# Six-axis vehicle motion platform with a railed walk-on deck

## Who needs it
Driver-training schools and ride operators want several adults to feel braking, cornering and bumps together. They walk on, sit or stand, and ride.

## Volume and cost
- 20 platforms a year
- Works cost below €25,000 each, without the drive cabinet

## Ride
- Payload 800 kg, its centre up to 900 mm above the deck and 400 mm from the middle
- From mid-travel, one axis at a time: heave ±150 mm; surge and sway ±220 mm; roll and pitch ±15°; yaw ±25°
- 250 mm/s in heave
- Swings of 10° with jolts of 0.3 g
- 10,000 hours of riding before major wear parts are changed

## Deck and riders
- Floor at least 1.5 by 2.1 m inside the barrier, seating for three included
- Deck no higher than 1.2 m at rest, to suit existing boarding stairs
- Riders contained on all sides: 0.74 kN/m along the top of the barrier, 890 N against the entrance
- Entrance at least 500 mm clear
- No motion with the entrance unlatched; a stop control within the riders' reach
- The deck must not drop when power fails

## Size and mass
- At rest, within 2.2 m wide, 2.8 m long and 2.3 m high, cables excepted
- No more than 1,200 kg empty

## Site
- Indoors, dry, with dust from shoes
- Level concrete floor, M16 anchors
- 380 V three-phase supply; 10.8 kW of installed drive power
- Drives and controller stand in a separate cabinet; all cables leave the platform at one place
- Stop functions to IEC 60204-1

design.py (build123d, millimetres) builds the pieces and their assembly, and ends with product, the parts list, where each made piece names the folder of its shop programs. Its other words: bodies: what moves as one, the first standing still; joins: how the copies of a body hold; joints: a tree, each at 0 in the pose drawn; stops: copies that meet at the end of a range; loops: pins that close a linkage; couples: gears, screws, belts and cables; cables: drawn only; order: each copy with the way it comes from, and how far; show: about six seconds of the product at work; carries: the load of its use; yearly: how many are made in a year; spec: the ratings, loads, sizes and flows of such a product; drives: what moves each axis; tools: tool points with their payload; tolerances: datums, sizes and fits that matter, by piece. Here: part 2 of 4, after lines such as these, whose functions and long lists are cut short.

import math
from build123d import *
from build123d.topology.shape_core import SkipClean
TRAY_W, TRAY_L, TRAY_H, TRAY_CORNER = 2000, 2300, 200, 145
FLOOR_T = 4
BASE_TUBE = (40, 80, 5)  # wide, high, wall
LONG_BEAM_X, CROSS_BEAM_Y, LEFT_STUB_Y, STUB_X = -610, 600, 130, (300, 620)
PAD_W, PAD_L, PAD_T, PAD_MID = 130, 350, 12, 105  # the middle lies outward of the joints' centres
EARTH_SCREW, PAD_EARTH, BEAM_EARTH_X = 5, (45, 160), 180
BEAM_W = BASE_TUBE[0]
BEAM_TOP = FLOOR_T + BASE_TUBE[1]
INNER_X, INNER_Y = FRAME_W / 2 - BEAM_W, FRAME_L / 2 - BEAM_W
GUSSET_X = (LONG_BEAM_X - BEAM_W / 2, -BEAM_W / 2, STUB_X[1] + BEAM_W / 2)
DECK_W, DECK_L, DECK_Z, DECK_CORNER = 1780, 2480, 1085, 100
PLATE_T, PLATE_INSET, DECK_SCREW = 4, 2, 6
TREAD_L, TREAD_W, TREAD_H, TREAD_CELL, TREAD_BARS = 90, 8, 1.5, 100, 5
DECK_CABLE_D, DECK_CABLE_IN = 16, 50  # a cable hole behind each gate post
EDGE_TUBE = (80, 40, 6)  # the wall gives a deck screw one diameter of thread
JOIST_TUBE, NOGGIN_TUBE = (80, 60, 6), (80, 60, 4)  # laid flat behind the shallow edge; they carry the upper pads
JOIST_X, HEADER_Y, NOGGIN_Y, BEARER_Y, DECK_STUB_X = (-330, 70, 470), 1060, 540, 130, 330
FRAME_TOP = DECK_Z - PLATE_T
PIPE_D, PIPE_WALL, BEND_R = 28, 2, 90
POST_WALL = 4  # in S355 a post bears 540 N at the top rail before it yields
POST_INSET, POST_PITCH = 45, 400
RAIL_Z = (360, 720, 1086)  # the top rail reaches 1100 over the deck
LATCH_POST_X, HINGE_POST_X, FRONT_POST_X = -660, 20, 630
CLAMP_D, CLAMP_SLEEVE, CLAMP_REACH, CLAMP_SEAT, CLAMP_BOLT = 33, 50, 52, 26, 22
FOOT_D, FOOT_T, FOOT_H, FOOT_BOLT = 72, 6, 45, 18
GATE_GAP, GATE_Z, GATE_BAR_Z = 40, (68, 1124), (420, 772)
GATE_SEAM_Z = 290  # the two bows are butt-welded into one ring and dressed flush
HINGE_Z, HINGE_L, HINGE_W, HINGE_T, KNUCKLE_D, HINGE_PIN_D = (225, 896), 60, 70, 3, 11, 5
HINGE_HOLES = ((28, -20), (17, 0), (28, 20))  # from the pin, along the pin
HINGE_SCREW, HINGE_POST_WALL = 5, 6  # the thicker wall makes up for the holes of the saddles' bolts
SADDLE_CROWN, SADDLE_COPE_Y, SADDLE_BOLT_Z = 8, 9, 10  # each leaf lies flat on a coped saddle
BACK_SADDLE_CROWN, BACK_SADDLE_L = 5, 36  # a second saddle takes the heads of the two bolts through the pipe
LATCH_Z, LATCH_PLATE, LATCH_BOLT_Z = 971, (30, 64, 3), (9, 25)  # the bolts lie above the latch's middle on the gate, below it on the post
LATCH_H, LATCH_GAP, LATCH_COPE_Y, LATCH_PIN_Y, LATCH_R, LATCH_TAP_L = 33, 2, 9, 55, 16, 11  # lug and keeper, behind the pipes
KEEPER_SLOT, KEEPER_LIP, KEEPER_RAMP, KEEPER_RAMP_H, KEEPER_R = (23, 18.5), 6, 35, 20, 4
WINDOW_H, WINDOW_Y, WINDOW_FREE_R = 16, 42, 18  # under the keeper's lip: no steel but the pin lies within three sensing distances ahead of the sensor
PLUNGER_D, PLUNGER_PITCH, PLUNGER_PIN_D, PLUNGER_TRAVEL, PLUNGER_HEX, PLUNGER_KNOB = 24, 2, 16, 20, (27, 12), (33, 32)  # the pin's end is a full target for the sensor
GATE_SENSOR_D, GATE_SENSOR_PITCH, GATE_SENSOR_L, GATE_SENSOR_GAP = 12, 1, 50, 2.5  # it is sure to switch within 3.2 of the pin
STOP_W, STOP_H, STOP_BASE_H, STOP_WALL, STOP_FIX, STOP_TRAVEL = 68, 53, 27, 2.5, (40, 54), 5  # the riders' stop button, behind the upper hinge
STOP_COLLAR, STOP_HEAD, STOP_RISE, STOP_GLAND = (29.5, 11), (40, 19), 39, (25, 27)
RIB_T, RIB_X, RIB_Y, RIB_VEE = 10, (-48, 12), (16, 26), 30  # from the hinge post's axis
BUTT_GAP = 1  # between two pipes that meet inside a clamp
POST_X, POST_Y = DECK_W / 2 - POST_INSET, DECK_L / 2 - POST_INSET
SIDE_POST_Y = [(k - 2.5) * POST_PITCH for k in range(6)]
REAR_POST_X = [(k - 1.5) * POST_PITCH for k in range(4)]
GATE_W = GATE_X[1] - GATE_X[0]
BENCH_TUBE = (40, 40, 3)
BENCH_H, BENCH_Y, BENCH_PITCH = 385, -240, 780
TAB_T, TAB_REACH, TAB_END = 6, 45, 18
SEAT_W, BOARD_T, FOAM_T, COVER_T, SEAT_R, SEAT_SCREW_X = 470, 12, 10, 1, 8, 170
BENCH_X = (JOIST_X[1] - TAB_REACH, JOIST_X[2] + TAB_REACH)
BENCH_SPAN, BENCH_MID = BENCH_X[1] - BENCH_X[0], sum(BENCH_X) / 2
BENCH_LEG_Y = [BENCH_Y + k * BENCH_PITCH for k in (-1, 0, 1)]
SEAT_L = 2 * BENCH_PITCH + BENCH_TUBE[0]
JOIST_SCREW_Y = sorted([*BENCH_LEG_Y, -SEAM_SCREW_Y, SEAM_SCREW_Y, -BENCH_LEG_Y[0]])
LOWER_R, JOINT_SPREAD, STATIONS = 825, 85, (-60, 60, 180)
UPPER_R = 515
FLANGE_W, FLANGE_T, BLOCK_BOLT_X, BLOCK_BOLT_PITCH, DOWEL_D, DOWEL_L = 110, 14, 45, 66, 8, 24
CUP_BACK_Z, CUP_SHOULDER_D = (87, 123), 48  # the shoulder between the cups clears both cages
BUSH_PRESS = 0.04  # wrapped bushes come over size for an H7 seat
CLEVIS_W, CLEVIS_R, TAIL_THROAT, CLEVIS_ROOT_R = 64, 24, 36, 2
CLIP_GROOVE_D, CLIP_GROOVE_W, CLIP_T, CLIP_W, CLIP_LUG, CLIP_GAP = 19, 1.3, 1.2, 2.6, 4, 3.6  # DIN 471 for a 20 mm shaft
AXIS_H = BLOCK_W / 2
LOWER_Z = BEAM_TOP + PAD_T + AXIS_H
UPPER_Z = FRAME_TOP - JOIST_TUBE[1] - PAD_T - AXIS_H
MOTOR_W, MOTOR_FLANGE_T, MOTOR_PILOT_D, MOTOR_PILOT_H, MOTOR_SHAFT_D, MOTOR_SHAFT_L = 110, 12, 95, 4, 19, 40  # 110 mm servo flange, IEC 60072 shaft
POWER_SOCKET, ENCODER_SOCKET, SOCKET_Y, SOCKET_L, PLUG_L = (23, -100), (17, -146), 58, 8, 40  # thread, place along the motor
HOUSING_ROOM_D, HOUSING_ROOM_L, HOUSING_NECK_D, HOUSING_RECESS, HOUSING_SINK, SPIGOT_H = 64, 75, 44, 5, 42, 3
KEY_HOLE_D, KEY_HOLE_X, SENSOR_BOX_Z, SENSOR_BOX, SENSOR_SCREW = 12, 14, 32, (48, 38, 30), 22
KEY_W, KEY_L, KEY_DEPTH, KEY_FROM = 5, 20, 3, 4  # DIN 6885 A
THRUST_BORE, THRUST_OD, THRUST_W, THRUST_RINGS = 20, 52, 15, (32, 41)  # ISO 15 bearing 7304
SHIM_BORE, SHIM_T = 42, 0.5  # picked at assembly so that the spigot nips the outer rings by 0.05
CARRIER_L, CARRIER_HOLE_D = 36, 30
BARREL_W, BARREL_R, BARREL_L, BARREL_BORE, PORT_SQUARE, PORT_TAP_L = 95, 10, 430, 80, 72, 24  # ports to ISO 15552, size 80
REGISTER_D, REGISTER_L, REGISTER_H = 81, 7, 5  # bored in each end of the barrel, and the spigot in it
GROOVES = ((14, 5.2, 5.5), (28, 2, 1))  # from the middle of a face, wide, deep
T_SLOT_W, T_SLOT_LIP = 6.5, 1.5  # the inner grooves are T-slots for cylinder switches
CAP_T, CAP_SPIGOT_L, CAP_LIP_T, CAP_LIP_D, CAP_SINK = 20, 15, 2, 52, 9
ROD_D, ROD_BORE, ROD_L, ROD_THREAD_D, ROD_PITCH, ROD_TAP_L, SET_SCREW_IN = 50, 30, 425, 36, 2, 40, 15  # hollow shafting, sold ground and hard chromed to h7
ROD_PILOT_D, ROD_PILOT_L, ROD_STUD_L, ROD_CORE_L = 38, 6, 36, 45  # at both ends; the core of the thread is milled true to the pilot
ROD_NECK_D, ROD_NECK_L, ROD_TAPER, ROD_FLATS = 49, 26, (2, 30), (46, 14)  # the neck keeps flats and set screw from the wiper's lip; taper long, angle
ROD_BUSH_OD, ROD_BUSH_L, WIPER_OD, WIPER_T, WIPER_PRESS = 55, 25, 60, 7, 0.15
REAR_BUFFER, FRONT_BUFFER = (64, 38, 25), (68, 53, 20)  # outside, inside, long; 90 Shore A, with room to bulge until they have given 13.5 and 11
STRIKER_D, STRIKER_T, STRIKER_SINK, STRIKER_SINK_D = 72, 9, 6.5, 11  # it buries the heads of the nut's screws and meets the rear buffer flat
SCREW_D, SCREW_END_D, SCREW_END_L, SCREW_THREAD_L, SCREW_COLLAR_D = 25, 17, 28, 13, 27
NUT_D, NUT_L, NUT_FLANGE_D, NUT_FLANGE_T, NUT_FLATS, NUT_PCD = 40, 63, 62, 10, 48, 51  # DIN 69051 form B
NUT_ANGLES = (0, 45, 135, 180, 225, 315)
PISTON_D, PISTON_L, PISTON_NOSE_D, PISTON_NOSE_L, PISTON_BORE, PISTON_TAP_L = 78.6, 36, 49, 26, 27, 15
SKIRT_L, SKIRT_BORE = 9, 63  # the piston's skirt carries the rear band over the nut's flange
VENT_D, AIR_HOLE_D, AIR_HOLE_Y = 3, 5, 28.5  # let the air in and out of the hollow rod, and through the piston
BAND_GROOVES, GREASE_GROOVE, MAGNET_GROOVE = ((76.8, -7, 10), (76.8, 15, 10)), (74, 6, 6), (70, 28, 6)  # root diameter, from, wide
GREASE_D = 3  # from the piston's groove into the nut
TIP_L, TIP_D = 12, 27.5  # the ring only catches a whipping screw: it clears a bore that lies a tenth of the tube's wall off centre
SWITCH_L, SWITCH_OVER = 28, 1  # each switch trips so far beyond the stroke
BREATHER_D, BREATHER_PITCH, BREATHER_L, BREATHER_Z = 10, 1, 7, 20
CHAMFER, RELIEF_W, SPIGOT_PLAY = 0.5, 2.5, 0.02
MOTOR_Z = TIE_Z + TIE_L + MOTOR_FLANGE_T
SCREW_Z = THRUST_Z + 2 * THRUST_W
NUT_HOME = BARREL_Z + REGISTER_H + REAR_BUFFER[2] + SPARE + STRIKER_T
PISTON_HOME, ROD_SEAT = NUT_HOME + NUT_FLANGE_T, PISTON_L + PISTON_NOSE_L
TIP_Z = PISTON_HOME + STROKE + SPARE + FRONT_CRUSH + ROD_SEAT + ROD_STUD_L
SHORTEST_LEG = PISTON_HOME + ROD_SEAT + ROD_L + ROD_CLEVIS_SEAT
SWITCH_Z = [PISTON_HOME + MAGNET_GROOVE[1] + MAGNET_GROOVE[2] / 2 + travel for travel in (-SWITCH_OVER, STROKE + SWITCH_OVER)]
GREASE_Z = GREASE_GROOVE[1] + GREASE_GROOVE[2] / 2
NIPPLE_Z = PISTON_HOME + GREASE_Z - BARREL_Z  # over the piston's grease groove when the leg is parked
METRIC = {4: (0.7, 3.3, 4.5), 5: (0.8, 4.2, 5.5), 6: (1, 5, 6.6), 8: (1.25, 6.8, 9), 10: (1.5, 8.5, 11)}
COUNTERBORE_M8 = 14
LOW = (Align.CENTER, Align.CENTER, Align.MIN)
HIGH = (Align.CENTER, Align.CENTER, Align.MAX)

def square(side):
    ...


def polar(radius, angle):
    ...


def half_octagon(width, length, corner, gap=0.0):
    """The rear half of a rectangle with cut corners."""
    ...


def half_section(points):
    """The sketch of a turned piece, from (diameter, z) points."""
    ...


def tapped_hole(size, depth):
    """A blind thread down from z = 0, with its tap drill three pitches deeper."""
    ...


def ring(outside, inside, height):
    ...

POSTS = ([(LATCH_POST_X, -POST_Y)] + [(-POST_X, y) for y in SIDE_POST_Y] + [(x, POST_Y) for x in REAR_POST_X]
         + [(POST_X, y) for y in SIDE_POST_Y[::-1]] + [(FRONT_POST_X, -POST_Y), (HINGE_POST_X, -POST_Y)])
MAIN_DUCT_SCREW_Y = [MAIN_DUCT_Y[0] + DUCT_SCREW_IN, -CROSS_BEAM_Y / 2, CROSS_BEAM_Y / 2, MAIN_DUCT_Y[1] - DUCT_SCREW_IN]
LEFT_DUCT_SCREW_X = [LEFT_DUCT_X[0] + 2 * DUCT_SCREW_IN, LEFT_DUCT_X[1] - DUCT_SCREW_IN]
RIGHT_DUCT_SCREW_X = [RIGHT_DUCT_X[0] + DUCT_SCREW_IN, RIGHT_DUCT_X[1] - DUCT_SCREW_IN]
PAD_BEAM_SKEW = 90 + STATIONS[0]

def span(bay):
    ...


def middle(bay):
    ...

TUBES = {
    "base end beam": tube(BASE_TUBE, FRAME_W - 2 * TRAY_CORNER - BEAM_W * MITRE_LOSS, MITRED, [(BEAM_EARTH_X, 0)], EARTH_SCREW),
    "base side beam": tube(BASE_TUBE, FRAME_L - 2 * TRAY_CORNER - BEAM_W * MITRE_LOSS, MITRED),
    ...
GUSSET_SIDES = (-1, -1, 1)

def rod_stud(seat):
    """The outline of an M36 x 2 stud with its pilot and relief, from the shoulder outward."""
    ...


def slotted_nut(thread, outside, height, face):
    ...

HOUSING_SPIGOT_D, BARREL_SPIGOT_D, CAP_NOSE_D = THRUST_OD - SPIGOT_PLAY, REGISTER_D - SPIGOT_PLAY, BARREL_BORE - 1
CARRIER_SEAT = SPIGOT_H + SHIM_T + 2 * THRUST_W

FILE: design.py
def make_bearing_housing():
    top = CARRIER_L + REGISTER_H
    with BuildPart() as housing:
        with BuildSketch():
            RectangleRounded(BARREL_W, BARREL_W, BARREL_R)
            with Locations(*square(PORT_SQUARE)):
                Circle(METRIC[8][2] / 2, mode=Mode.SUBTRACT)
        extrude(amount=CARRIER_L)
        revolve(half_section([(0, CARRIER_L), (BARREL_SPIGOT_D, CARRIER_L), (BARREL_SPIGOT_D, top - CHAMFER), (BARREL_SPIGOT_D - 2 * CHAMFER, top), (0, top)]), Axis.Z)
        revolve(half_section([(0, 0), (THRUST_OD + 2 * CHAMFER, 0), (THRUST_OD, CHAMFER), (THRUST_OD, CARRIER_SEAT), (HOUSING_NECK_D, CARRIER_SEAT), (HOUSING_NECK_D, CARRIER_SEAT + 1),
                              (CARRIER_HOLE_D, CARRIER_SEAT + 1), (CARRIER_HOLE_D, top), (0, top)]), Axis.Z, mode=Mode.SUBTRACT)
    return housing.part


def make_screw_bearing_outer_ring():
    with BuildPart() as race:
        add(ring(THRUST_OD, THRUST_RINGS[1], THRUST_W))
        chamfer(race.edges().filter_by(GeomType.CIRCLE).group_by(SortBy.RADIUS)[-1], 0.6)
    return race.part


def make_screw_bearing_inner_ring():
    """Inner ring with its set of balls."""
    with BuildPart() as race:
        add(ring(THRUST_RINGS[0], THRUST_BORE, THRUST_W))
        with Locations((0, 0, THRUST_W / 4)):
            add(ring(THRUST_RINGS[1] - 0.1, THRUST_RINGS[0], THRUST_W / 2))
    return race.part


def make_bearing_shim():
    return ring(THRUST_OD - 0.2, SHIM_BORE, SHIM_T)


def make_screw_lock_nut():
    return slotted_nut(THRUST_BORE, 32, 10, 27)


SCREW_L = TIP_Z - SCREW_Z
SCREW_JOURNAL_L = 2 * THRUST_W + SCREW_THREAD_L
TIP_GROOVE_Z = SCREW_L + TIP_L + 0.1
KEY_SEAT = Location((SCREW_END_D / 2 - KEY_DEPTH, 0, KEY_FROM + KEY_L / 2 - SCREW_JOURNAL_L - SCREW_END_L), (0, 90, 0))


def make_screw_key():
    with BuildPart() as key:
        with BuildSketch():
            SlotOverall(KEY_L, KEY_W)
        extrude(amount=KEY_W)
    return key.part


def make_ball_screw():
    # the ball track and the balls are left out
    tail, tip = -SCREW_JOURNAL_L - SCREW_END_L, SCREW_L + TIP_L + 4
    with BuildPart() as screw:
        revolve(half_section([(0, tail), (SCREW_END_D - 1, tail), (SCREW_END_D, tail + CHAMFER), (SCREW_END_D, -SCREW_JOURNAL_L), (THRUST_BORE - 1, -SCREW_JOURNAL_L), (THRUST_BORE, CHAMFER - SCREW_JOURNAL_L),
                              (THRUST_BORE, 0), (SCREW_COLLAR_D, 0), (SCREW_COLLAR_D, 5), (SCREW_D, 6), (SCREW_D, SCREW_L), (THRUST_BORE, SCREW_L), (THRUST_BORE, TIP_GROOVE_Z),
                              (CLIP_GROOVE_D, TIP_GROOVE_Z), (CLIP_GROOVE_D, TIP_GROOVE_Z + CLIP_GROOVE_W), (THRUST_BORE, TIP_GROOVE_Z + CLIP_GROOVE_W), (THRUST_BORE, tip - CHAMFER), (THRUST_BORE - 1, tip), (0, tip)]), Axis.Z)
        add(KEY_SEAT * make_screw_key(), mode=Mode.SUBTRACT)
    return screw.part


NUT_HOLES = [polar(NUT_PCD / 2, a) for a in NUT_ANGLES]


def make_ball_nut():
    with BuildPart() as nut:
        with BuildSketch():
            Circle(NUT_FLANGE_D / 2)
            Rectangle(NUT_FLANGE_D, NUT_FLATS, mode=Mode.INTERSECT)
            with Locations(*NUT_HOLES):
                Circle(METRIC[6][2] / 2, mode=Mode.SUBTRACT)
        extrude(amount=NUT_FLANGE_T)
        Cylinder(NUT_D / 2 - 0.01, NUT_L, align=LOW)
        chamfer(nut.edges().filter_by(GeomType.CIRCLE).sort_by(Axis.Z)[-1], 0.8)
        Hole(SCREW_D / 2 + 0.05)
        with Locations(Location((0, -NUT_D / 2, NUT_FLANGE_T + GREASE_Z), (90, 0, 0))):
            Hole(GREASE_D / 2, NUT_D / 2)
    return nut.part


def make_striker_ring():
    with BuildPart() as striker:
        add(ring(STRIKER_D, CARRIER_HOLE_D, STRIKER_T))
        chamfer(striker.edges().filter_by(GeomType.CIRCLE).group_by(SortBy.RADIUS)[-1].sort_by(Axis.Z)[-1], CHAMFER)
        with Locations(*[(x, y, STRIKER_T) for x, y in NUT_HOLES]):
            CounterBoreHole(METRIC[6][2] / 2, STRIKER_SINK_D / 2, STRIKER_SINK)
    return striker.part


PISTON_SOCKET_L = NUT_L - NUT_FLANGE_T + VENT_D
VENT_Z = PISTON_SOCKET_L - VENT_D / 2 - CHAMFER
PISTON_GROOVES = (*BAND_GROOVES, GREASE_GROOVE, MAGNET_GROOVE)


def make_piston():
    with BuildPart() as piston:
        revolve(half_section([(NUT_D, CHAMFER), (NUT_D + 2 * CHAMFER, 0), (SKIRT_BORE, 0), (SKIRT_BORE, CHAMFER - SKIRT_L), (SKIRT_BORE + 2 * CHAMFER, -SKIRT_L),
                              (PISTON_D - 2 * CHAMFER, -SKIRT_L), (PISTON_D, CHAMFER - SKIRT_L), (PISTON_D, PISTON_L - CHAMFER), (PISTON_D - 2 * CHAMFER, PISTON_L),
                              (PISTON_NOSE_D, PISTON_L), (PISTON_NOSE_D, ROD_SEAT), *rod_stud(ROD_SEAT), (PISTON_BORE, ROD_SEAT + ROD_STUD_L), (PISTON_BORE, PISTON_SOCKET_L), (NUT_D, PISTON_SOCKET_L)]), Axis.Z)
        for root, start, wide in PISTON_GROOVES:
            with Locations((0, 0, start)):
                add(ring(BARREL_BORE, root, wide), mode=Mode.SUBTRACT)
        with Locations(Rot(180, 0, 0)), Locations(*NUT_HOLES):
            add(tapped_hole(6, PISTON_TAP_L), mode=Mode.SUBTRACT)
        with Locations((0, AIR_HOLE_Y, PISTON_L)):
            Hole(AIR_HOLE_D / 2)
        for size, z in ((GREASE_D, GREASE_Z), (VENT_D, VENT_Z)):
            with Locations(Location((0, -PISTON_D / 2, z), (90, 0, 0))):
                Hole(size / 2, PISTON_D / 2)
    return piston.part


def make_guide_band():
    root, _, wide = BAND_GROOVES[0]
    with BuildPart() as band:
        add(ring(BARREL_BORE - 0.1, root, wide - 0.2))
        with Locations((BARREL_BORE / 2, 0, 0)):
            Box(10, 2, wide, align=LOW, mode=Mode.SUBTRACT)
    return band.part


def make_magnet_band():
    with BuildPart() as band:
        add(ring(PISTON_D, MAGNET_GROOVE[0], MAGNET_GROOVE[2] - 0.2))
        with Locations((PISTON_D / 2, 0, 0)):
            Box(12, 1, MAGNET_GROOVE[2], align=LOW, mode=Mode.SUBTRACT)
    return band.part


TIP_BORE = THRUST_BORE + 0.1


def make_screw_tip_ring():
    with BuildPart() as tip:
        revolve(half_section([(TIP_BORE, 0), (TIP_D - 2, 0), (TIP_D, 1), (TIP_D, TIP_L - 1), (TIP_D - 2, TIP_L), (TIP_BORE, TIP_L)]), Axis.Z)
    return tip.part


SET_SCREW_Z = (SET_SCREW_IN, ROD_L - SET_SCREW_IN)
ROD_FACE_D = ROD_NECK_D - 2 * ROD_TAPER[0] * math.tan(math.radians(ROD_TAPER[1]))
ROD_RAMP_L = (ROD_D - ROD_NECK_D) / 2 / math.tan(math.radians(ROD_TAPER[1]))
ROD_CORE_D = ROD_THREAD_D - ROD_PITCH
ROD_SOCKET = [(ROD_PILOT_D + 2 * CHAMFER, 0), (ROD_PILOT_D, CHAMFER), (ROD_PILOT_D, ROD_PILOT_L + 1), (ROD_THREAD_D, ROD_PILOT_L + 2), (ROD_THREAD_D, ROD_TAP_L), (ROD_CORE_D, ROD_TAP_L),
              (ROD_CORE_D, ROD_CORE_L), (ROD_BORE, ROD_CORE_L)]  # from an end


def make_piston_rod():
    across, length = ROD_FLATS
    outside = [(ROD_D - 2 * CHAMFER, 0), (ROD_D, CHAMFER), (ROD_D, ROD_L - ROD_NECK_L - ROD_RAMP_L), (ROD_NECK_D, ROD_L - ROD_NECK_L), (ROD_NECK_D, ROD_L - ROD_TAPER[0]), (ROD_FACE_D, ROD_L)]
    with BuildPart() as rod:
        revolve(half_section([*outside, *[(d, ROD_L - z) for d, z in ROD_SOCKET], *ROD_SOCKET[::-1]]), Axis.Z)
        with Locations(*[(s * across, 0, ROD_L) for s in (-1, 1)]):
            Box(across, ROD_D, length, align=HIGH, mode=Mode.SUBTRACT)
        with Locations(*[Location((0, -ROD_D / 2, z), (90, 0, 0)) for z in SET_SCREW_Z]):
            Hole(5 / 2, ROD_D / 4)
    return rod.part


def barrel_outline():
    """Corners of the extrusion as (x, y, radius): four like faces, each with two T-slots and two fine lines."""
    half, face = BARREL_W / 2, []
    (slot, mouth, deep), (line, line_w, line_deep) = GROOVES
    t_slot, fine = [(0, mouth), (T_SLOT_LIP, mouth), (T_SLOT_LIP, T_SLOT_W), (deep, T_SLOT_W)], [(0, line_w), (line_deep, line_w)]  # depth, width
    for place, steps in ((-line, fine), (-slot, t_slot), (slot, t_slot), (line, fine)):
        face += [(half - depth, place - wide / 2, 0) for depth, wide in steps] + [(half - depth, place + wide / 2, 0) for depth, wide in steps[::-1]]
    face.append((half, half, BARREL_R))
    return [(c * x - s * y, s * x + c * y, r) for c, s in ((1, 0), (0, 1), (-1, 0), (0, -1)) for x, y, r in face]


def make_barrel():
    with BuildPart() as barrel:
        with BuildSketch() as profile:
            Polygon(*[(x, y) for x, y, _ in barrel_outline()], align=None)
            fillet(profile.vertices().sort_by_distance((0, 0, 0))[-4:], BARREL_R)
            Circle(BARREL_BORE / 2, mode=Mode.SUBTRACT)
            with Locations(*square(PORT_SQUARE)):
                Circle(METRIC[8][1] / 2, mode=Mode.SUBTRACT)
        extrude(amount=BARREL_L)
        register = [(0, 0), (REGISTER_D + 2 * CHAMFER, 0), (REGISTER_D, CHAMFER), (REGISTER_D, REGISTER_L), (BARREL_BORE, REGISTER_L + CHAMFER), (0, REGISTER_L + CHAMFER)]
        for end in (register, [(d, BARREL_L - z) for d, z in register]):
            revolve(half_section(end), Axis.Z, mode=Mode.SUBTRACT)
        with Locations((0, 0, 0), (0, 0, BARREL_L)), Locations(*square(PORT_SQUARE)):
            Cylinder(8 / 2, 2 * PORT_TAP_L, mode=Mode.SUBTRACT)
        for z, size in ((NIPPLE_Z, 6), (BREATHER_Z, BREATHER_D)):
            with Locations(Location((0, -BARREL_W / 2, z), (90, 0, 0))):
                Hole(size / 2, BARREL_W / 4)
    return barrel.part


def make_front_cap():
    lip, wiper = CAP_LIP_T - CAP_SPIGOT_L, CAP_T - WIPER_T
    with BuildPart() as cap:
        with BuildSketch():
            RectangleRounded(BARREL_W, BARREL_W, BARREL_R)
        extrude(amount=CAP_T)
        revolve(half_section([(0, 0), (BARREL_SPIGOT_D, 0), (BARREL_SPIGOT_D, CHAMFER - REGISTER_H), (BARREL_SPIGOT_D - 2 * CHAMFER, -REGISTER_H), (CAP_NOSE_D, -REGISTER_H),
                              (CAP_NOSE_D, CHAMFER - CAP_SPIGOT_L), (CAP_NOSE_D - 2 * CHAMFER, -CAP_SPIGOT_L), (0, -CAP_SPIGOT_L)]), Axis.Z)
        revolve(half_section([(0, -CAP_SPIGOT_L), (CAP_LIP_D, -CAP_SPIGOT_L), (CAP_LIP_D, lip), (ROD_BUSH_OD, lip), (ROD_BUSH_OD, wiper - CHAMFER), (ROD_BUSH_OD + 2 * CHAMFER, wiper), (WIPER_OD, wiper),
                              (WIPER_OD, CAP_T - CHAMFER), (WIPER_OD + 2 * CHAMFER, CAP_T), (0, CAP_T)]), Axis.Z, mode=Mode.SUBTRACT)
        with Locations(*[(x, y, CAP_T) for x, y in square(PORT_SQUARE)]):
            CounterBoreHole(METRIC[8][2] / 2, COUNTERBORE_M8 / 2, CAP_SINK)
    return cap.part


def make_rod_bush():
    with BuildPart() as bush:
        add(ring(ROD_BUSH_OD + BUSH_PRESS, ROD_D + 0.08, ROD_BUSH_L))
        chamfer(bush.edges().filter_by(GeomType.CIRCLE), 0.6)
    return bush.part


def make_rod_wiper():
    with BuildPart() as wiper:
        revolve(half_section([(ROD_D + 3, 0), (WIPER_OD + WIPER_PRESS, 0), (WIPER_OD + WIPER_PRESS, WIPER_T), (ROD_D + 4, WIPER_T), (ROD_D + 1, WIPER_T + 2), (ROD_D, WIPER_T + 2), (ROD_D, WIPER_T)]), Axis.Z)
    return wiper.part


def make_rear_buffer():
    return ring(*REAR_BUFFER)


def make_front_buffer():
    return ring(*FRONT_BUFFER)


def make_limit_switch():
    """From the floor of its T-slot outward along x; its screw jacks the shoulders up against the slot's lips."""
    _, mouth, deep = GROOVES[0]
    with BuildPart() as switch:
        for high, wide in ((deep - T_SLOT_LIP, T_SLOT_W - 0.3), (deep + 1, mouth - 0.3)):
            Box(high, wide, SWITCH_L, align=(Align.MIN, Align.CENTER, Align.CENTER))
        with Locations(Location((deep + 1, 0, SWITCH_L / 3), (0, 90, 0))):
            Hole(1.5, 1)  # the seat of that screw
    return switch.part


def make_grease_nipple():
    with BuildPart() as nipple:  # DIN 71412 A
        Cylinder(3, 5.5, align=HIGH)
        with BuildSketch():
            RegularPolygon(3.5, 6, major_radius=False)
        extrude(amount=3)
        revolve(half_section([(0, 3), (5, 3), (4.4, 6), (6.5, 8), (4.5, 10), (0, 10)]), Axis.Z)
    return nipple.part


def make_breather():
    with BuildPart() as plug_body:
        Cylinder(BREATHER_D / 2, BREATHER_L, align=HIGH)
        with BuildSketch():
            RegularPolygon(6.5, 6, major_radius=False)
        extrude(amount=4)
        Hole(BREATHER_D / 2 - 1.5)  # a disc of sintered bronze lies in this passage
    return plug_body.part


# ---------------------------------------------------------------- deck plates and bench

FOOT_SCREWS = [(x + dx, y + dy) for x, y in POSTS for dx, dy in square(2 * FOOT_BOLT)]
BENCH_SCREWS = [(x, y) for y in BENCH_LEG_Y for x in JOIST_X[1:]]
PLATE_SCREWS = [(x, y) for x in JOIST_X for y in JOIST_SCREW_Y if (x, y) not in BENCH_SCREWS]
BENCH_FEET = [(x, y) for y in BENCH_LEG_Y for x in BENCH_X]
DECK_CABLE_HOLES = [(x, DECK_CABLE_IN - POST_Y) for x in (LATCH_POST_X, HINGE_POST_X)]


def plate_outline(side):
    points = half_octagon(DECK_W - 2 * PLATE_INSET, DECK_L - 2 * PLATE_INSET, DECK_CORNER, gap=0.5)
    return [(side * x, side * y) for x, y in points]


def treads(side):
    """The places of the raised bars, in cells that lie at 45 degrees and cross their neighbours; they are ground off under feet, screw heads and grommets."""
    reach = range(-int(DECK_L / TREAD_CELL), int(DECK_L / TREAD_CELL))
    seats = [(p, FOOT_D / 2) for p in POSTS] + [(p, BENCH_TUBE[0] * 0.85) for p in BENCH_FEET + BENCH_SCREWS] + [(p, DECK_CABLE_D / 2 + 2) for p in PLATE_SCREWS + DECK_CABLE_HOLES]
    half_w, half_l, bars = DECK_W / 2 - PLATE_INSET - 1, DECK_L / 2 - PLATE_INSET - 1, []
    for i, j, k in ((i, j, k) for i in reach for j in reach for k in range(TREAD_BARS)):
        place = Rot(0, 0, 45) * Pos(i * TREAD_CELL, j * TREAD_CELL, PLATE_T) * Rot(0, 0, 90 * ((i + j) % 2)) * Pos(0, (k + 0.5) * TREAD_CELL / TREAD_BARS - TREAD_CELL / 2)
        if abs(place.position.X) < half_w and 0 < side * place.position.Y < half_l:
            spine = [tuple((place * Pos(TREAD_L * n / 8, 0)).position)[:2] for n in range(-4, 5)]
            if all(abs(x) < half_w and 2 < side * y < half_l and abs(x) + abs(y) < half_w + half_l - DECK_CORNER - TREAD_W and all(math.dist((x, y), p) > r + TREAD_W for p, r in seats) for x, y in spine):
                bars.append(place)
    return bars


def tread_plate(side):
    with BuildPart() as bar:
        with BuildSketch() as footprint:
            Polygon((-TREAD_L / 2, 0), (0, -TREAD_W / 2), (TREAD_L / 2, 0), (0, TREAD_W / 2), align=None)
        loft([footprint.face(), Vertex(0, 0, TREAD_H)], ruled=True)
    with SkipClean(), BuildPart() as plate:
        with BuildSketch():
            Polygon(*plate_outline(side), align=None)
            for places, size in ((FOOT_SCREWS + BENCH_SCREWS + PLATE_SCREWS, METRIC[DECK_SCREW][2]), (DECK_CABLE_HOLES, DECK_CABLE_D)):
                with Locations(*places):
                    Circle(size / 2, mode=Mode.SUBTRACT)
        extrude(amount=PLATE_T)
        with Locations(*treads(side)):
            add(bar.part)
    return plate.part


def make_front_tread_plate():
    return tread_plate(-1)


def make_rear_tread_plate():
    return tread_plate(1)


TAB_BACK, TAB_R = BENCH_TUBE[0] / 2 + 3, 4
SEAT_SCREWS = [(s * SEAT_SCREW_X, y - BENCH_Y) for y in BENCH_LEG_Y for s in (-1, 1)]
BOARD = (SEAT_W - 2 * COVER_T, SEAT_L - 2 * COVER_T, SEAT_R - COVER_T)
SEAT_PILOT_D = 3


def make_bench_foot():
    with BuildPart() as foot:
        with BuildSketch():
            with Locations(((TAB_REACH + TAB_END - TAB_BACK) / 2, 0)):
                RectangleRounded(TAB_BACK + TAB_REACH + TAB_END, 2 * TAB_BACK, TAB_R)
            with Locations((TAB_REACH, 0)):
                Circle(METRIC[DECK_SCREW][2] / 2, mode=Mode.SUBTRACT)
        extrude(amount=TAB_T)
    return foot.part


def make_seat_board():
    with BuildPart() as board:
        with BuildSketch():
            RectangleRounded(*BOARD)
            with Locations(*SEAT_SCREWS):
                Circle(SEAT_PILOT_D / 2, mode=Mode.SUBTRACT)
        extrude(amount=BOARD_T)
    return board.part


def make_seat_foam():
    with BuildPart() as foam:
        with BuildSketch():
            RectangleRounded(*BOARD)
        extrude(amount=FOAM_T)
    return foam.part


def make_seat_cover():
    with BuildPart() as cover:
        with BuildSketch():
            RectangleRounded(SEAT_W, SEAT_L, SEAT_R)
        extrude(amount=BOARD_T + FOAM_T + COVER_T)
        fillet(cover.edges().group_by(Axis.Z)[-1], COVER_T)
        with BuildSketch():
            RectangleRounded(*BOARD)
        extrude(amount=BOARD_T + FOAM_T, mode=Mode.SUBTRACT)
    return cover.part


# ---------------------------------------------------------------- guard rail and gate

def saddle_bolts(heights, datum):
    """The holes for the hinge saddles in a pipe on x = 0: (x, height over the datum, screw)."""
    return [(0, z + s * SADDLE_BOLT_Z - datum, HINGE_SCREW) for z in heights for s in (-1, 1)]


POST_L = RAIL_Z[2] - CLAMP_SEAT - FOOT_T
CORNER_Y = POST_Y - SIDE_POST_Y[-1]
REAR_CORNER_X = POST_X - REAR_POST_X[-1]
PIPES = {
    "post": POST_L,
    "rail": POST_PITCH - 2 * CLAMP_SEAT,
    "front rail": FRONT_POST_X - HINGE_POST_X - 2 * CLAMP_SEAT,
    "side top rail": SIDE_POST_Y[-1] - SIDE_POST_Y[0] - BUTT_GAP,
    "rear top rail": REAR_POST_X[-1] - REAR_POST_X[0] - BUTT_GAP,
    "gate bar": GATE_W - 2 * CLAMP_SEAT,
}
# Bent rails: the lengths along x and y from the corner to the two ends
ELLS = {
    "left corner rail": (POST_X + LATCH_POST_X - CLAMP_SEAT, CORNER_Y - CLAMP_SEAT),
    "right corner rail": (POST_X - FRONT_POST_X - CLAMP_SEAT, CORNER_Y - CLAMP_SEAT),
    "rear corner rail": (REAR_CORNER_X - CLAMP_SEAT, CORNER_Y - CLAMP_SEAT),
    "left top rail": (POST_X + LATCH_POST_X - CLAMP_SEAT, CORNER_Y - BUTT_GAP / 2),
    "right top rail": (POST_X - HINGE_POST_X - CLAMP_SEAT, CORNER_Y - BUTT_GAP / 2),
    "top corner rail": (REAR_CORNER_X - BUTT_GAP / 2, CORNER_Y - BUTT_GAP / 2),
}
# Gate bows lie in the plane y = 0 with the hinge side at x = 0 and the joint between them at z = 0
BOWS = {"upper": GATE_Z[1] - GATE_SEAM_Z, "lower": GATE_Z[0] - GATE_SEAM_Z}
BOW_BOLTS = {"upper": saddle_bolts(HINGE_Z[1:], GATE_SEAM_Z) + [(-GATE_W, LATCH_Z + z - GATE_SEAM_Z, 6) for z in LATCH_BOLT_Z], "lower": saddle_bolts(HINGE_Z[:1], GATE_SEAM_Z)}
HINGE_POST_BOLTS = saddle_bolts(HINGE_Z, FOOT_T)
LATCH_POST_BOLTS = [(0, LATCH_Z - z - FOOT_T, 6) for z in LATCH_BOLT_Z]
STOP_RIB_Z = [HINGE_Z[1] + s * STOP_FIX[1] / 2 for s in (-1, 1)]
POST_BACK_HOLES = [(0, PIPE_D / 2, z - FOOT_T) for z in STOP_RIB_Z]


def pipe(length, wall=PIPE_WALL):
    return ring(PIPE_D, PIPE_D - 2 * wall, length)


def bent_pipe(corners, bolts=()):
    with BuildPart() as part:
        with BuildLine() as path:
            FilletPolyline(*corners, radius=BEND_R)
        with BuildSketch(Plane(corners[0], z_dir=Vector(corners[1]) - Vector(corners[0]))):
            Circle(PIPE_D / 2)
            Circle(PIPE_D / 2 - PIPE_WALL, mode=Mode.SUBTRACT)
        sweep(path=path.wire())
        for x, z, size in bolts:
            with Locations(Location((x, 0, z), (90, 0, 0))):
                Hole(METRIC[size][2] / 2)
    return part.part


def ell_corners(name):
    x, y = ELLS[name]
    return [(x, 0, 0), (0, 0, 0), (0, y, 0)]


def bow_corners(which):
    rise = BOWS[which]
    return [(0, 0, 0), (0, 0, rise), (-GATE_W, 0, rise), (-GATE_W, 0, 0)]


def make_post():
    return pipe(PIPES["post"], POST_WALL)


def drilled_post(wall, bolts):
    with BuildPart() as post:
        add(pipe(PIPES["post"], wall))
        for x, z, size in bolts:
            with Locations(Location((x, 0, z), (90, 0, 0))):
                Hole(METRIC[size][2] / 2)
    return post.part


def make_latch_post():
    return drilled_post(POST_WALL, LATCH_POST_BOLTS)


def make_hinge_post():
    with BuildPart() as post:
        add(drilled_post(HINGE_POST_WALL, HINGE_POST_BOLTS))
        with Locations(*[Location(place, (-90, 0, 0)) for place in POST_BACK_HOLES]):
            Hole(4 / 2, PIPE_D / 4)
    return post.part


def make_rail():
    return pipe(PIPES["rail"])


def make_front_rail():
    return pipe(PIPES["front rail"])


def make_side_top_rail():
    return pipe(PIPES["side top rail"])


def make_rear_top_rail():
    return pipe(PIPES["rear top rail"])


def make_gate_bar():
    return pipe(PIPES["gate bar"])


def make_left_corner_rail():
    return bent_pipe(ell_corners("left corner rail"))


def make_right_corner_rail():
    return bent_pipe(ell_corners("right corner rail"))


def make_rear_corner_rail():
    return bent_pipe(ell_corners("rear corner rail"))


def make_left_top_rail():
    return bent_pipe(ell_corners("left top rail"))


def make_right_top_rail():
    return bent_pipe(ell_corners("right top rail"))


def make_top_corner_rail():
    return bent_pipe(ell_corners("top corner rail"))


def make_upper_gate_bow():
    return bent_pipe(bow_corners("upper"), BOW_BOLTS["upper"])


def make_lower_gate_bow():
    return bent_pipe(bow_corners("lower"), BOW_BOLTS["lower"])

def pipe_clamp(sides, sleeve):
    """Two pressed shells and their M6 bolts: a sleeve along z and a socket toward each side along x."""
    with BuildPart() as clamp:
        Cylinder(CLAMP_D / 2, sleeve)
        for side in sides:
            with BuildSketch(Plane.YZ):
                Circle(CLAMP_D / 2 - 0.1)
            extrude(amount=side * CLAMP_REACH)
            with BuildSketch(Plane.XZ):
                Polygon((0, -sleeve / 2), (side * CLAMP_D / 2, -sleeve / 2), (side * CLAMP_REACH, -CLAMP_D / 2 - 1), (side * CLAMP_REACH, CLAMP_D / 2 + 1), (side * CLAMP_D / 2, sleeve / 2), (0, sleeve / 2), align=None)
            extrude(amount=6, both=True)
            with Locations(Location((side * CLAMP_BOLT, 0, 0), (90, 0, 0))):
                Cylinder(5, CLAMP_D + 4)
            with BuildSketch(Plane.YZ.offset(side * CLAMP_SEAT)):
                Circle(PIPE_D / 2)
            extrude(amount=side * CLAMP_REACH, mode=Mode.SUBTRACT)
        Hole(PIPE_D / 2)
    return clamp.part


def make_tee_clamp():
    return pipe_clamp((1,), CLAMP_SLEEVE)


def make_cross_clamp():
    return pipe_clamp((1, -1), CLAMP_D + 7)


def make_elbow_clamp():
    """Sockets toward +x and -z."""
    with BuildPart() as clamp:
        with BuildLine() as path:
            FilletPolyline((CLAMP_REACH, 0, 0), (0, 0, 0), (0, 0, -CLAMP_REACH), radius=CLAMP_D / 2 + 1)
        with BuildSketch(Plane.YZ.offset(CLAMP_REACH)):
            Circle(CLAMP_D / 2)
        sweep(path=path.wire())
        with Locations(Location((CLAMP_BOLT, 0, 0), (90, 0, 0)), Location((0, 0, -CLAMP_BOLT), (90, 0, 0))):
            Cylinder(4, CLAMP_D + 4)
        with Locations(Location((CLAMP_SEAT, 0, 0), (0, 90, 0)), Location((0, 0, -CLAMP_SEAT), (180, 0, 0))):
            Cylinder(PIPE_D / 2, CLAMP_REACH, align=LOW, mode=Mode.SUBTRACT)
    return clamp.part


def make_post_foot():
    with BuildPart() as foot:
        revolve(half_section([(0, 0), (FOOT_D, 0), (FOOT_D, FOOT_T), (CLAMP_D + 2, FOOT_T), (CLAMP_D + 2, FOOT_H - 2), (CLAMP_D - 2, FOOT_H), (PIPE_D, FOOT_H), (PIPE_D, FOOT_T), (0, FOOT_T)]), Axis.Z)
        with Locations(*square(2 * FOOT_BOLT)):
            Hole(METRIC[DECK_SCREW][2] / 2)
    return foot.part


# A rider who falls against the gate beside its hinges puts up to 680 N on the upper one: 140 MPa in a leaf and 1.1 kN on its middle screw.
# The saddles' bolts are tightened to 3 N m, which the cradled pipe bears. Each saddle has its origin on its pipe's axis and lies toward -y; its holes are given as (x, z)
SADDLE_BOLTS = [(0, s * SADDLE_BOLT_Z) for s in (-1, 1)]
SADDLE_THREADS = [(x - GATE_GAP / 2, z) for x, z in HINGE_HOLES] + SADDLE_BOLTS


def saddle(crown, length, holes, hole_d):
    with BuildPart() as part:
        with BuildSketch():
            with Locations((0, -SADDLE_COPE_Y)):
                Rectangle(PIPE_D, PIPE_D / 2 + crown - SADDLE_COPE_Y, align=(Align.CENTER, Align.MAX))
            Circle(PIPE_D / 2, mode=Mode.SUBTRACT)
        extrude(amount=length / 2, both=True)
        with Locations(*[Location((x, 0, z), (90, 0, 0)) for x, z in holes]):
            Hole(hole_d / 2)
    return part.part


def make_hinge_saddle():
    return saddle(SADDLE_CROWN, HINGE_L, SADDLE_THREADS, HINGE_SCREW)


def make_back_saddle():
    return saddle(BACK_SADDLE_CROWN, BACK_SADDLE_L, SADDLE_BOLTS, METRIC[HINGE_SCREW][2])


def hinge_leaf(side, knuckles):
    """A leaf toward side along x, its back on y = 0 and the pin along z in front of it."""
    pitch, inner = HINGE_L / 5, KNUCKLE_D / 2 + 0.2
    with BuildPart() as leaf:
        with Locations((side * (HINGE_W / 2 + inner) / 2, -HINGE_T / 2, 0)):
            Box(HINGE_W / 2 - inner, HINGE_T, HINGE_L)
        for k in knuckles:
            with Locations((0, -KNUCKLE_D / 2, k * pitch)):
                Cylinder(KNUCKLE_D / 2, pitch - 0.1)
            with Locations((side * (inner + 1) / 2, -HINGE_T / 2, k * pitch)):
                Box(inner, HINGE_T, pitch - 0.1)
        with Locations(*[Location((side * x, 0, z), (90, 0, 0)) for x, z in HINGE_HOLES]):
            Hole(METRIC[HINGE_SCREW][2] / 2)
    return leaf.part


def make_hinge_post_leaf():
    with BuildPart() as leaf:
        add(hinge_leaf(1, (-2, 0, 2)))
        with Locations((0, -KNUCKLE_D / 2, 0)):
            Cylinder(HINGE_PIN_D / 2, HINGE_L - 1)
    return leaf.part


def make_hinge_gate_leaf():
    with BuildPart() as leaf:
        add(hinge_leaf(-1, (-1, 1)))
        with Locations((0, -KNUCKLE_D / 2, 0)):
            Hole(HINGE_PIN_D / 2 + 0.03)
    return leaf.part


# The latch: a sprung pin on the gate rides up the keeper's ramp and drops through the slot in its lip into a window, where a sensor that stands proud of the floor finds it.
# Lifting the knob frees it. Its bolts pass through the pipes and are tightened to 4 N m. Each piece has its origin on its pipe's axis, at the height of the gap between lug and keeper
LATCH_LUG_Z = (LATCH_GAP / 2, LATCH_GAP / 2 + LATCH_H)
KEEPER_TOP, KEEPER_BOTTOM = -LATCH_LUG_Z[0], -LATCH_LUG_Z[1]
KEEPER_X, KEEPER_BACK, KEEPER_STEP_X = (-PIPE_D / 2, GATE_GAP + LATCH_R + 1), LATCH_PIN_Y + LATCH_R, GATE_GAP - LATCH_R - 1
KEEPER_FACE = [(PIPE_D / 2, KEEPER_BOTTOM), (PIPE_D / 2, KEEPER_TOP - KEEPER_RAMP_H), (PIPE_D / 2 + KEEPER_RAMP_H / math.tan(math.radians(KEEPER_RAMP)), KEEPER_TOP)]  # the gate's stop and the ramp, as (y, z)
WINDOW_X, WINDOW_Z = GATE_GAP - WINDOW_FREE_R, KEEPER_TOP - KEEPER_LIP - WINDOW_H / 2
GATE_SENSOR_Z = LATCH_LUG_Z[0] - PLUNGER_TRAVEL - GATE_SENSOR_GAP


def latch_bolt_holes(side):
    return [Location((0, PIPE_D / 2 - 1, side * z), (90, 0, 0)) for z in LATCH_BOLT_Z]


def make_latch_lug():
    with BuildPart() as lug:
        with BuildSketch(Plane.XY.offset(LATCH_LUG_Z[0])):
            with Locations((0, LATCH_PIN_Y)):
                Circle(LATCH_R)
                Rectangle(2 * LATCH_R, LATCH_PIN_Y - LATCH_COPE_Y, align=(Align.CENTER, Align.MAX))
                Circle(PLUNGER_D / 2, mode=Mode.SUBTRACT)
            Circle(PIPE_D / 2, mode=Mode.SUBTRACT)
        extrude(amount=LATCH_H)
        with Locations(*latch_bolt_holes(1)):
            add(tapped_hole(6, LATCH_TAP_L + 1), mode=Mode.SUBTRACT)
    return lug.part


def make_latch_keeper():
    with BuildPart() as keeper:
        with BuildSketch(Plane.XY.offset(KEEPER_BOTTOM)) as plan:
            with Locations((KEEPER_X[0], LATCH_COPE_Y)):
                Rectangle(span(KEEPER_X), KEEPER_BACK - LATCH_COPE_Y, align=Align.MIN)
            fillet(plan.vertices().group_by(Axis.Y)[-1], KEEPER_R)
            Circle(PIPE_D / 2, mode=Mode.SUBTRACT)
            with Locations((GATE_GAP, LATCH_PIN_Y)):
                Circle(GATE_SENSOR_D / 2, mode=Mode.SUBTRACT)
        extrude(amount=LATCH_H)
        with BuildSketch(Plane.YZ.offset(KEEPER_STEP_X)):
            Polygon((0, KEEPER_BOTTOM), *KEEPER_FACE, (0, KEEPER_TOP), align=None)
        extrude(amount=KEEPER_X[1] - KEEPER_STEP_X, mode=Mode.SUBTRACT)
        with BuildSketch(Plane.XY.offset(KEEPER_TOP)), Locations((GATE_GAP, LATCH_PIN_Y)):
            SlotOverall(*KEEPER_SLOT)
        extrude(amount=-KEEPER_LIP, mode=Mode.SUBTRACT)
        with BuildSketch(Plane.YZ.offset(WINDOW_X)), Locations((KEEPER_BACK, WINDOW_Z)):
            SlotCenterToCenter(2 * (KEEPER_BACK - WINDOW_Y), WINDOW_H)
        extrude(amount=KEEPER_X[1] - WINDOW_X, mode=Mode.SUBTRACT)
        with Locations(*latch_bolt_holes(-1)):
            add(tapped_hole(6, LATCH_TAP_L + 1), mode=Mode.SUBTRACT)
    return keeper.part


LATCH_PLATE_X, LATCH_PLATE_R = (LATCH_PLATE[0] - PIPE_D) / 2, 2


def make_latch_plate():
    with BuildPart() as plate:
        with BuildSketch():
            with Locations((LATCH_PLATE_X, 0)):
                RectangleRounded(*LATCH_PLATE[:2], LATCH_PLATE_R)
            with Locations(*[(0, -z) for z in LATCH_BOLT_Z]):
                Circle(METRIC[6][2] / 2, mode=Mode.SUBTRACT)
        extrude(amount=LATCH_PLATE[2])
    return plate.part


def make_latch_plunger_body():
    with BuildPart() as body:
        Cylinder(PLUNGER_D / 2, LATCH_H, align=HIGH)
        chamfer(body.edges().group_by(Axis.Z)[0], 0.6 * PLUNGER_PITCH)
        with BuildSketch():
            RegularPolygon(PLUNGER_HEX[0] / 2, 6, major_radius=False)
        extrude(amount=PLUNGER_HEX[1])
        Hole(PLUNGER_PIN_D / 2 + 0.03)
    return body.part


def make_latch_plunger_pin():
    low, r, high = PLUNGER_HEX[1] + 0.3, PLUNGER_KNOB[0] / 2, PLUNGER_KNOB[1]
    with BuildPart() as pin:
        with Locations((0, 0, low + 1)):
            Cylinder(PLUNGER_PIN_D / 2, LATCH_H + PLUNGER_TRAVEL + low + 1, align=HIGH)
        chamfer(pin.edges().group_by(Axis.Z)[0], 0.8)
        with BuildSketch(Plane.XZ):
            with BuildLine():
                neck = Spline((0.62 * r, low), (0.94 * r, low + 0.55 * high), tangents=((-0.1, 1), (1, 0.9)))
                rim = ThreePointArc(neck @ 1, (r, low + 0.65 * high), (0.93 * r, low + 0.76 * high))
                crown = Spline(rim @ 1, (0, low + high), tangents=((-0.6, 0.5), (-1, 0)))
                Polyline(crown @ 1, (0, low), neck @ 0)
            make_face()
        revolve(axis=Axis.Z)
    return pin.part


GATE_SENSOR_TAIL = 8


def make_gate_sensor():
    with BuildPart() as sensor:
        Cylinder(GATE_SENSOR_D / 2, GATE_SENSOR_L, align=HIGH)
        chamfer(sensor.edges().filter_by(GeomType.CIRCLE), CHAMFER)
        Cylinder(GATE_SENSOR_D / 2 - 2, GATE_SENSOR_L + GATE_SENSOR_TAIL, align=HIGH)
    return sensor.part


# The stop button's box stands on two ribs, each with a vee on the hinge post
VEE_Y = PIPE_D / 2 / math.cos(math.radians(RIB_VEE))
VEE_END_Y = VEE_Y - RIB_X[1] * math.tan(math.radians(RIB_VEE))
RIB_OUTLINE = [(RIB_X[0], RIB_Y[0]), (-RIB_X[1] - 6, RIB_Y[0]), (-RIB_X[1] - 2, VEE_END_Y), (-RIB_X[1], VEE_END_Y), (0, VEE_Y), (RIB_X[1], VEE_END_Y), (RIB_X[1] + 2, VEE_END_Y),
               (RIB_X[1] + 2, RIB_Y[1]), (RIB_X[0], RIB_Y[1])]


def make_stop_rib():
    with BuildPart() as rib:
        with BuildSketch():
            Polygon(*RIB_OUTLINE, align=None)
        extrude(amount=RIB_T)
        for x, size in ((0, METRIC[4][2]), (-STOP_FIX[0], 4)):
            with Locations(Location((x, 0, RIB_T / 2), (90, 0, 0))):
                Hole(size / 2)
    return rib.part


def stop_shell(z, high, hollow_z):
    with BuildPart() as shell:
        with BuildSketch(Plane.XY.offset(z)):
            RectangleRounded(STOP_W, STOP_W, 5)
        extrude(amount=high)
        with BuildSketch(Plane.XY.offset(hollow_z)):
            RectangleRounded(STOP_W - 2 * STOP_WALL, STOP_W - 2 * STOP_WALL, 5 - STOP_WALL)
        extrude(amount=high - STOP_WALL, mode=Mode.SUBTRACT)
    return shell.part


def make_stop_box():
    """With its gland, which has a seal for two cables."""
    across, high = STOP_GLAND
    with BuildPart() as box:
        add(stop_shell(0, STOP_BASE_H, STOP_WALL))
        with GridLocations(*STOP_FIX, 2, 2):
            Hole(METRIC[4][2] / 2)
        entry = Plane((0, STOP_W / 2, STOP_BASE_H / 2), x_dir=(1, 0, 0), z_dir=(0, 1, 0))
        with BuildSketch(entry):
            RegularPolygon(across / 2, 6, major_radius=False)
        extrude(amount=high / 4)
        with Locations(entry):
            Cylinder(across / 2 - 1, high, align=LOW)
        fillet(box.edges().group_by(Axis.Y)[-1], 4)
        with Locations(entry.offset(high)):
            Hole(13 / 2, high + STOP_WALL)
    return box.part


def make_stop_lid():
    with BuildPart() as lid:
        add(stop_shell(STOP_BASE_H, STOP_H - STOP_BASE_H, STOP_BASE_H))
        fillet(lid.edges().group_by(Axis.Z)[-1], 2)
        with Locations((0, 0, STOP_H)):
            Cylinder(STOP_COLLAR[0] / 2, STOP_COLLAR[1], align=LOW)
            with GridLocations(STOP_W - 13, STOP_W - 13, 2, 2):
                Hole(3, 1.5)  # sunk lid screws
        with Locations((0, 0, STOP_H + STOP_COLLAR[1])):
            Hole(9.05, STOP_TRAVEL + 3)
    return lid.part


def make_stop_button():
    top = STOP_H + STOP_RISE
    with BuildPart() as button:
        with Locations((0, 0, top)):
            Cylinder(STOP_HEAD[0] / 2, STOP_HEAD[1], align=HIGH)
            fillet(button.edges().group_by(Axis.Z)[-1], STOP_HEAD[1] / 2)
            Cylinder(9, STOP_RISE - STOP_COLLAR[1] + 3, align=HIGH)
    return button.part


# ---------------------------------------------------------------- standard fasteners

def socket_screw(size, length, head_d, head_h, key, crown):
    with BuildPart() as screw:
        revolve(half_section([(0, -length), (size - 1.2, -length), (size, 0.6 - length), (size, 0), (head_d, 0), (head_d, crown[1]), (crown[0], head_h), (0, head_h)]), Axis.Z)
        with BuildSketch(Plane.XY.offset(head_h)):
            RegularPolygon(key / 2, 6, major_radius=False)
        extrude(amount=-0.55 * head_h, mode=Mode.SUBTRACT)
    return screw.part


def cross_screw(size, length, head_d, head_h, point):
    with BuildPart() as screw:
        revolve(half_section([(0, -length), (size - 1.6 * point ** 0.5, -length), (size, point - length), (size, 0), (head_d, 0), (head_d, head_h / 2), (0.62 * head_d, head_h), (0, head_h)]), Axis.Z)
        with Locations((0, 0, head_h)), PolarLocations(0, 2, angular_range=180):
            Box(size, 0.8, head_h, mode=Mode.SUBTRACT)
    return screw.part


def make_block_screw():
    return socket_screw(10, 25, 16, 10, 8, (14.2, 9))


def make_housing_screw():
    return socket_screw(8, 100, 13, 8, 6, (11.6, 7.2))


def make_cap_screw():
    return socket_screw(8, 30, 13, 8, 6, (11.6, 7.2))


def make_clamp_screw():
    return socket_screw(8, 50, 13, 8, 6, (11.6, 7.2))


def make_ball_nut_screw():
    return socket_screw(6, 25, 10, 6, 5, (9, 5.4))


def make_earth_screw():
    # a toothed washer under the head locks it
    return socket_screw(EARTH_SCREW, 10, 8.5, 5, 4, (7.6, 4.5))


def make_deck_screw():
    return socket_screw(DECK_SCREW, 16, 10.5, 3.3, 4, (5.2, 1))


def make_latch_screw():
    return socket_screw(6, 40, 10.5, 3.3, 4, (5.2, 1))


def make_rib_screw():
    return cross_screw(4, 20, 8, 3.1, 0.4)


def make_small_screw():
    return cross_screw(4, 8, 8, 3.1, 0.4)


def make_hinge_screw():
    return socket_screw(HINGE_SCREW, 10, 9.5, 2.75, 3, (4.4, 0.8))


def make_saddle_screw():
    return socket_screw(HINGE_SCREW, 40, 9.5, 2.75, 3, (4.4, 0.8))


def make_seat_screw():
    return cross_screw(4.2, 50, 8, 3.4, 3.4)


SET_SCREW_L, SET_SCREW_TIP = 6, (2.4, 1.2)


def make_rod_set_screw():
    """From the end of its brass tip."""
    tip_d, tip_l = SET_SCREW_TIP
    with BuildPart() as screw:
        revolve(half_section([(0, 0), (tip_d, 0), (tip_d, tip_l), (4, tip_l), (5, tip_l + CHAMFER), (5, SET_SCREW_L), (0, SET_SCREW_L)]), Axis.Z)
        with BuildSketch(Plane.XY.offset(SET_SCREW_L)):
            RegularPolygon(1.25, 6, major_radius=False)
        extrude(amount=-2, mode=Mode.SUBTRACT)
    return screw.part


def make_tie_rod_nut():
    with BuildPart() as nut:
        with BuildSketch():
            RegularPolygon(6.5, 6, major_radius=False)
        extrude(amount=6.8)
        Cylinder(6, 9.2, align=LOW)
        Hole(4)
    return nut.part


def make_gate_sensor_nut():
    with BuildPart() as nut:
        with BuildSketch():
            RegularPolygon(9, 6, major_radius=False)
        extrude(amount=6)
        Hole(GATE_SENSOR_D / 2)
    return nut.part


def make_block_dowel():
    with BuildPart() as dowel:
        Cylinder(DOWEL_D / 2, DOWEL_L, align=LOW)
        chamfer(dowel.edges().filter_by(GeomType.CIRCLE), CHAMFER)
    return dowel.part


# ---------------------------------------------------------------- places

UP, DOWN = Vector(0, 0, 1), Vector(0, 0, -1)
EAST, NORTH = Vector(1, 0, 0), Vector(0, 1, 0)
FLIP = Rot(180, 0, 0)


def frame(origin, x, z):
    return Plane(origin, x_dir=x, z_dir=z).location


def turn(angle):
    return Rot(0, 0, angle)


def point(place, x=0, y=0, z=0):
    return (place * Pos(x, y, z)).position


def way(place, x=0, y=0, z=0):
    return (point(place, x, y, z) - place.position).normalized()


def on_circle(angle, radius, across, z):
    return point(turn(angle), radius, across, z)


LEGS = range(6)
LEG_SIDE = [side for _ in STATIONS for side in (-1, 1)]
LOWER_ANGLE = [angle for angle in STATIONS for _ in (-1, 1)]
UPPER_ANGLE = [angle + 60 * side for angle, side in zip(LOWER_ANGLE, LEG_SIDE)]
LOWER = [on_circle(LOWER_ANGLE[i], LOWER_R, LEG_SIDE[i] * JOINT_SPREAD, LOWER_Z) for i in LEGS]
UPPER = [on_circle(UPPER_ANGLE[i], UPPER_R, -LEG_SIDE[i] * JOINT_SPREAD, UPPER_Z) for i in LEGS]
LEG_L = (UPPER[0] - LOWER[0]).length
EXTENSION = LEG_L - SHORTEST_LEG

# Joints 0 to 5 are the lower ones, 6 to 11 the upper ones of the same legs
JOINTS = range(12)
CENTRE = LOWER + UPPER
RADIAL = [on_circle(angle, 1, 0, 0) for angle in LOWER_ANGLE + UPPER_ANGLE]
ALONG = [(CENTRE[(j + 6) % 12] - CENTRE[j]).normalized() for j in JOINTS]
PIN_AXIS = [RADIAL[j].cross(ALONG[j]).normalized() for j in JOINTS]
BLOCKS = [frame(CENTRE[j], (UP if j < 6 else DOWN).cross(RADIAL[j]), RADIAL[j]) for j in JOINTS]
SHAFTS = [frame(CENTRE[j], PIN_AXIS[j], RADIAL[j]) for j in JOINTS]
FORKS = [frame(CENTRE[j], PIN_AXIS[j], ALONG[j]) for j in JOINTS]
CYLINDERS = FORKS[:6]
NUTS = [FORKS[i + 6] * FLIP * Pos(0, 0, NUT_HOME - SHORTEST_LEG) for i in LEGS]
PISTONS = [place * Pos(0, 0, NUT_FLANGE_T) for place in NUTS]
RODS = [place * Pos(0, 0, ROD_SEAT) for place in PISTONS]
PIN_HEAD = [axis if axis.Z > 0 else -axis for axis in PIN_AXIS]  # each pin has its head uphill
PINS = [frame(CENTRE[j] + PIN_HEAD[j] * CLEVIS_W / 2, ALONG[j], -PIN_HEAD[j]) for j in JOINTS]
TAPER_SEATS = [Pos(0, 0, CUP_BACK_Z[0]) * FLIP, Pos(0, 0, CUP_BACK_Z[1])]
UNDERSIDE = Rot(90, 0, 0)  # turns z to -y, the side of a cylinder that faces the floor
PLUG_SEATS = [Pos(0, -SOCKET_Y, MOTOR_Z + z) * UNDERSIDE for _, z in (POWER_SOCKET, ENCODER_SOCKET)]
SENSOR_SEAT = Pos(0, -MOTOR_W / 2, MOTOR_Z + SENSOR_BOX_Z) * UNDERSIDE
SWITCH_SEATS = [Pos(side * GROOVES[0][0], GROOVES[0][2] - BARREL_W / 2, z) * turn(-90) for side, z in zip((-1, 1), SWITCH_Z)]
PADS = ([turn(angle) * Pos(LOWER_R + PAD_MID, 0, BEAM_TOP) for angle in STATIONS]
        + [turn(angle + 60) * Pos(UPPER_R + PAD_MID, 0, UPPER_Z + AXIS_H + PAD_T) * FLIP for angle in STATIONS])

BEAM_Z, EDGE_Z, JOIST_Z = BEAM_TOP - BASE_TUBE[1] / 2, FRAME_TOP - EDGE_TUBE[1] / 2, FRAME_TOP - JOIST_TUBE[1] / 2
QUADRANTS = ((-1, -1, -45), (1, -1, 45), (1, 1, 135), (-1, 1, 225))


def corner_places(width, length, corner, tube_w, z):
    return [Pos(sx * (width - corner) / 2, sy * (length - corner) / 2, z) * turn(angle) * Pos(0, tube_w / 2, 0) for sx, sy, angle in QUADRANTS]


PAD_BEAM_Y = (LOWER_R + PAD_MID - middle(STUB_X) * math.cos(math.radians(STATIONS[1]))) / math.sin(math.radians(STATIONS[1]))
PAD_BEAMS = [Pos(middle(STUB_X), -PAD_BEAM_Y, BEAM_Z) * turn(PAD_BEAM_SKEW), Pos(middle(STUB_X), PAD_BEAM_Y, BEAM_Z) * turn(-PAD_BEAM_SKEW) * FLIP]
GUSSETS = [frame((x, sy * INNER_Y, FLOOR_T), EAST * side if side * sy < 0 else NORTH * -sy, UP) for sy in (-1, 1) for x, side in zip(GUSSET_X, GUSSET_SIDES)]
FRONT_WALL = frame((0, -TRAY_L / 2, 0), -EAST, NORTH)
MAIN_DUCT, LEFT_DUCT = Pos(0, 0, BEAM_TOP) * turn(90), Pos(0, 0, BEAM_TOP)
RIGHT_DUCTS = [Pos(0, s * CROSS_BEAM_Y, BEAM_TOP) for s in (-1, 1)]
DUCT_SCREWS = ([(0, y) for y in MAIN_DUCT_SCREW_Y] + [(x, 0) for x in LEFT_DUCT_SCREW_X]
               + [(x, s * CROSS_BEAM_Y) for s in (-1, 1) for x in RIGHT_DUCT_SCREW_X])

# Earth points, masked from the paint: the front beam, and the pads at both ends of the fourth leg
LUGS = [Pos(BEAM_EARTH_X, -INNER_Y - BEAM_W / 2, BEAM_TOP) * turn(160), *[PADS[k] * Pos(*PAD_EARTH, PAD_T) * turn(180) for k in (1, 4)]]

BENCH_TOP = DECK_Z + BENCH_H
BENCH_TUBE_Z = BENCH_TOP - BENCH_TUBE[0] / 2
BENCH_LEGS = [frame((x, y, BENCH_TUBE_Z - TUBES["bench leg"]["length"] / 2), UP, NORTH if x < BENCH_MID else -NORTH) for x, y in BENCH_FEET]
SEAT = Pos(BENCH_MID, BENCH_Y, BENCH_TOP)

# The rail runs from the latch post round the deck to the hinge post; a bay lies between two posts
BAYS = range(len(POSTS) - 1)
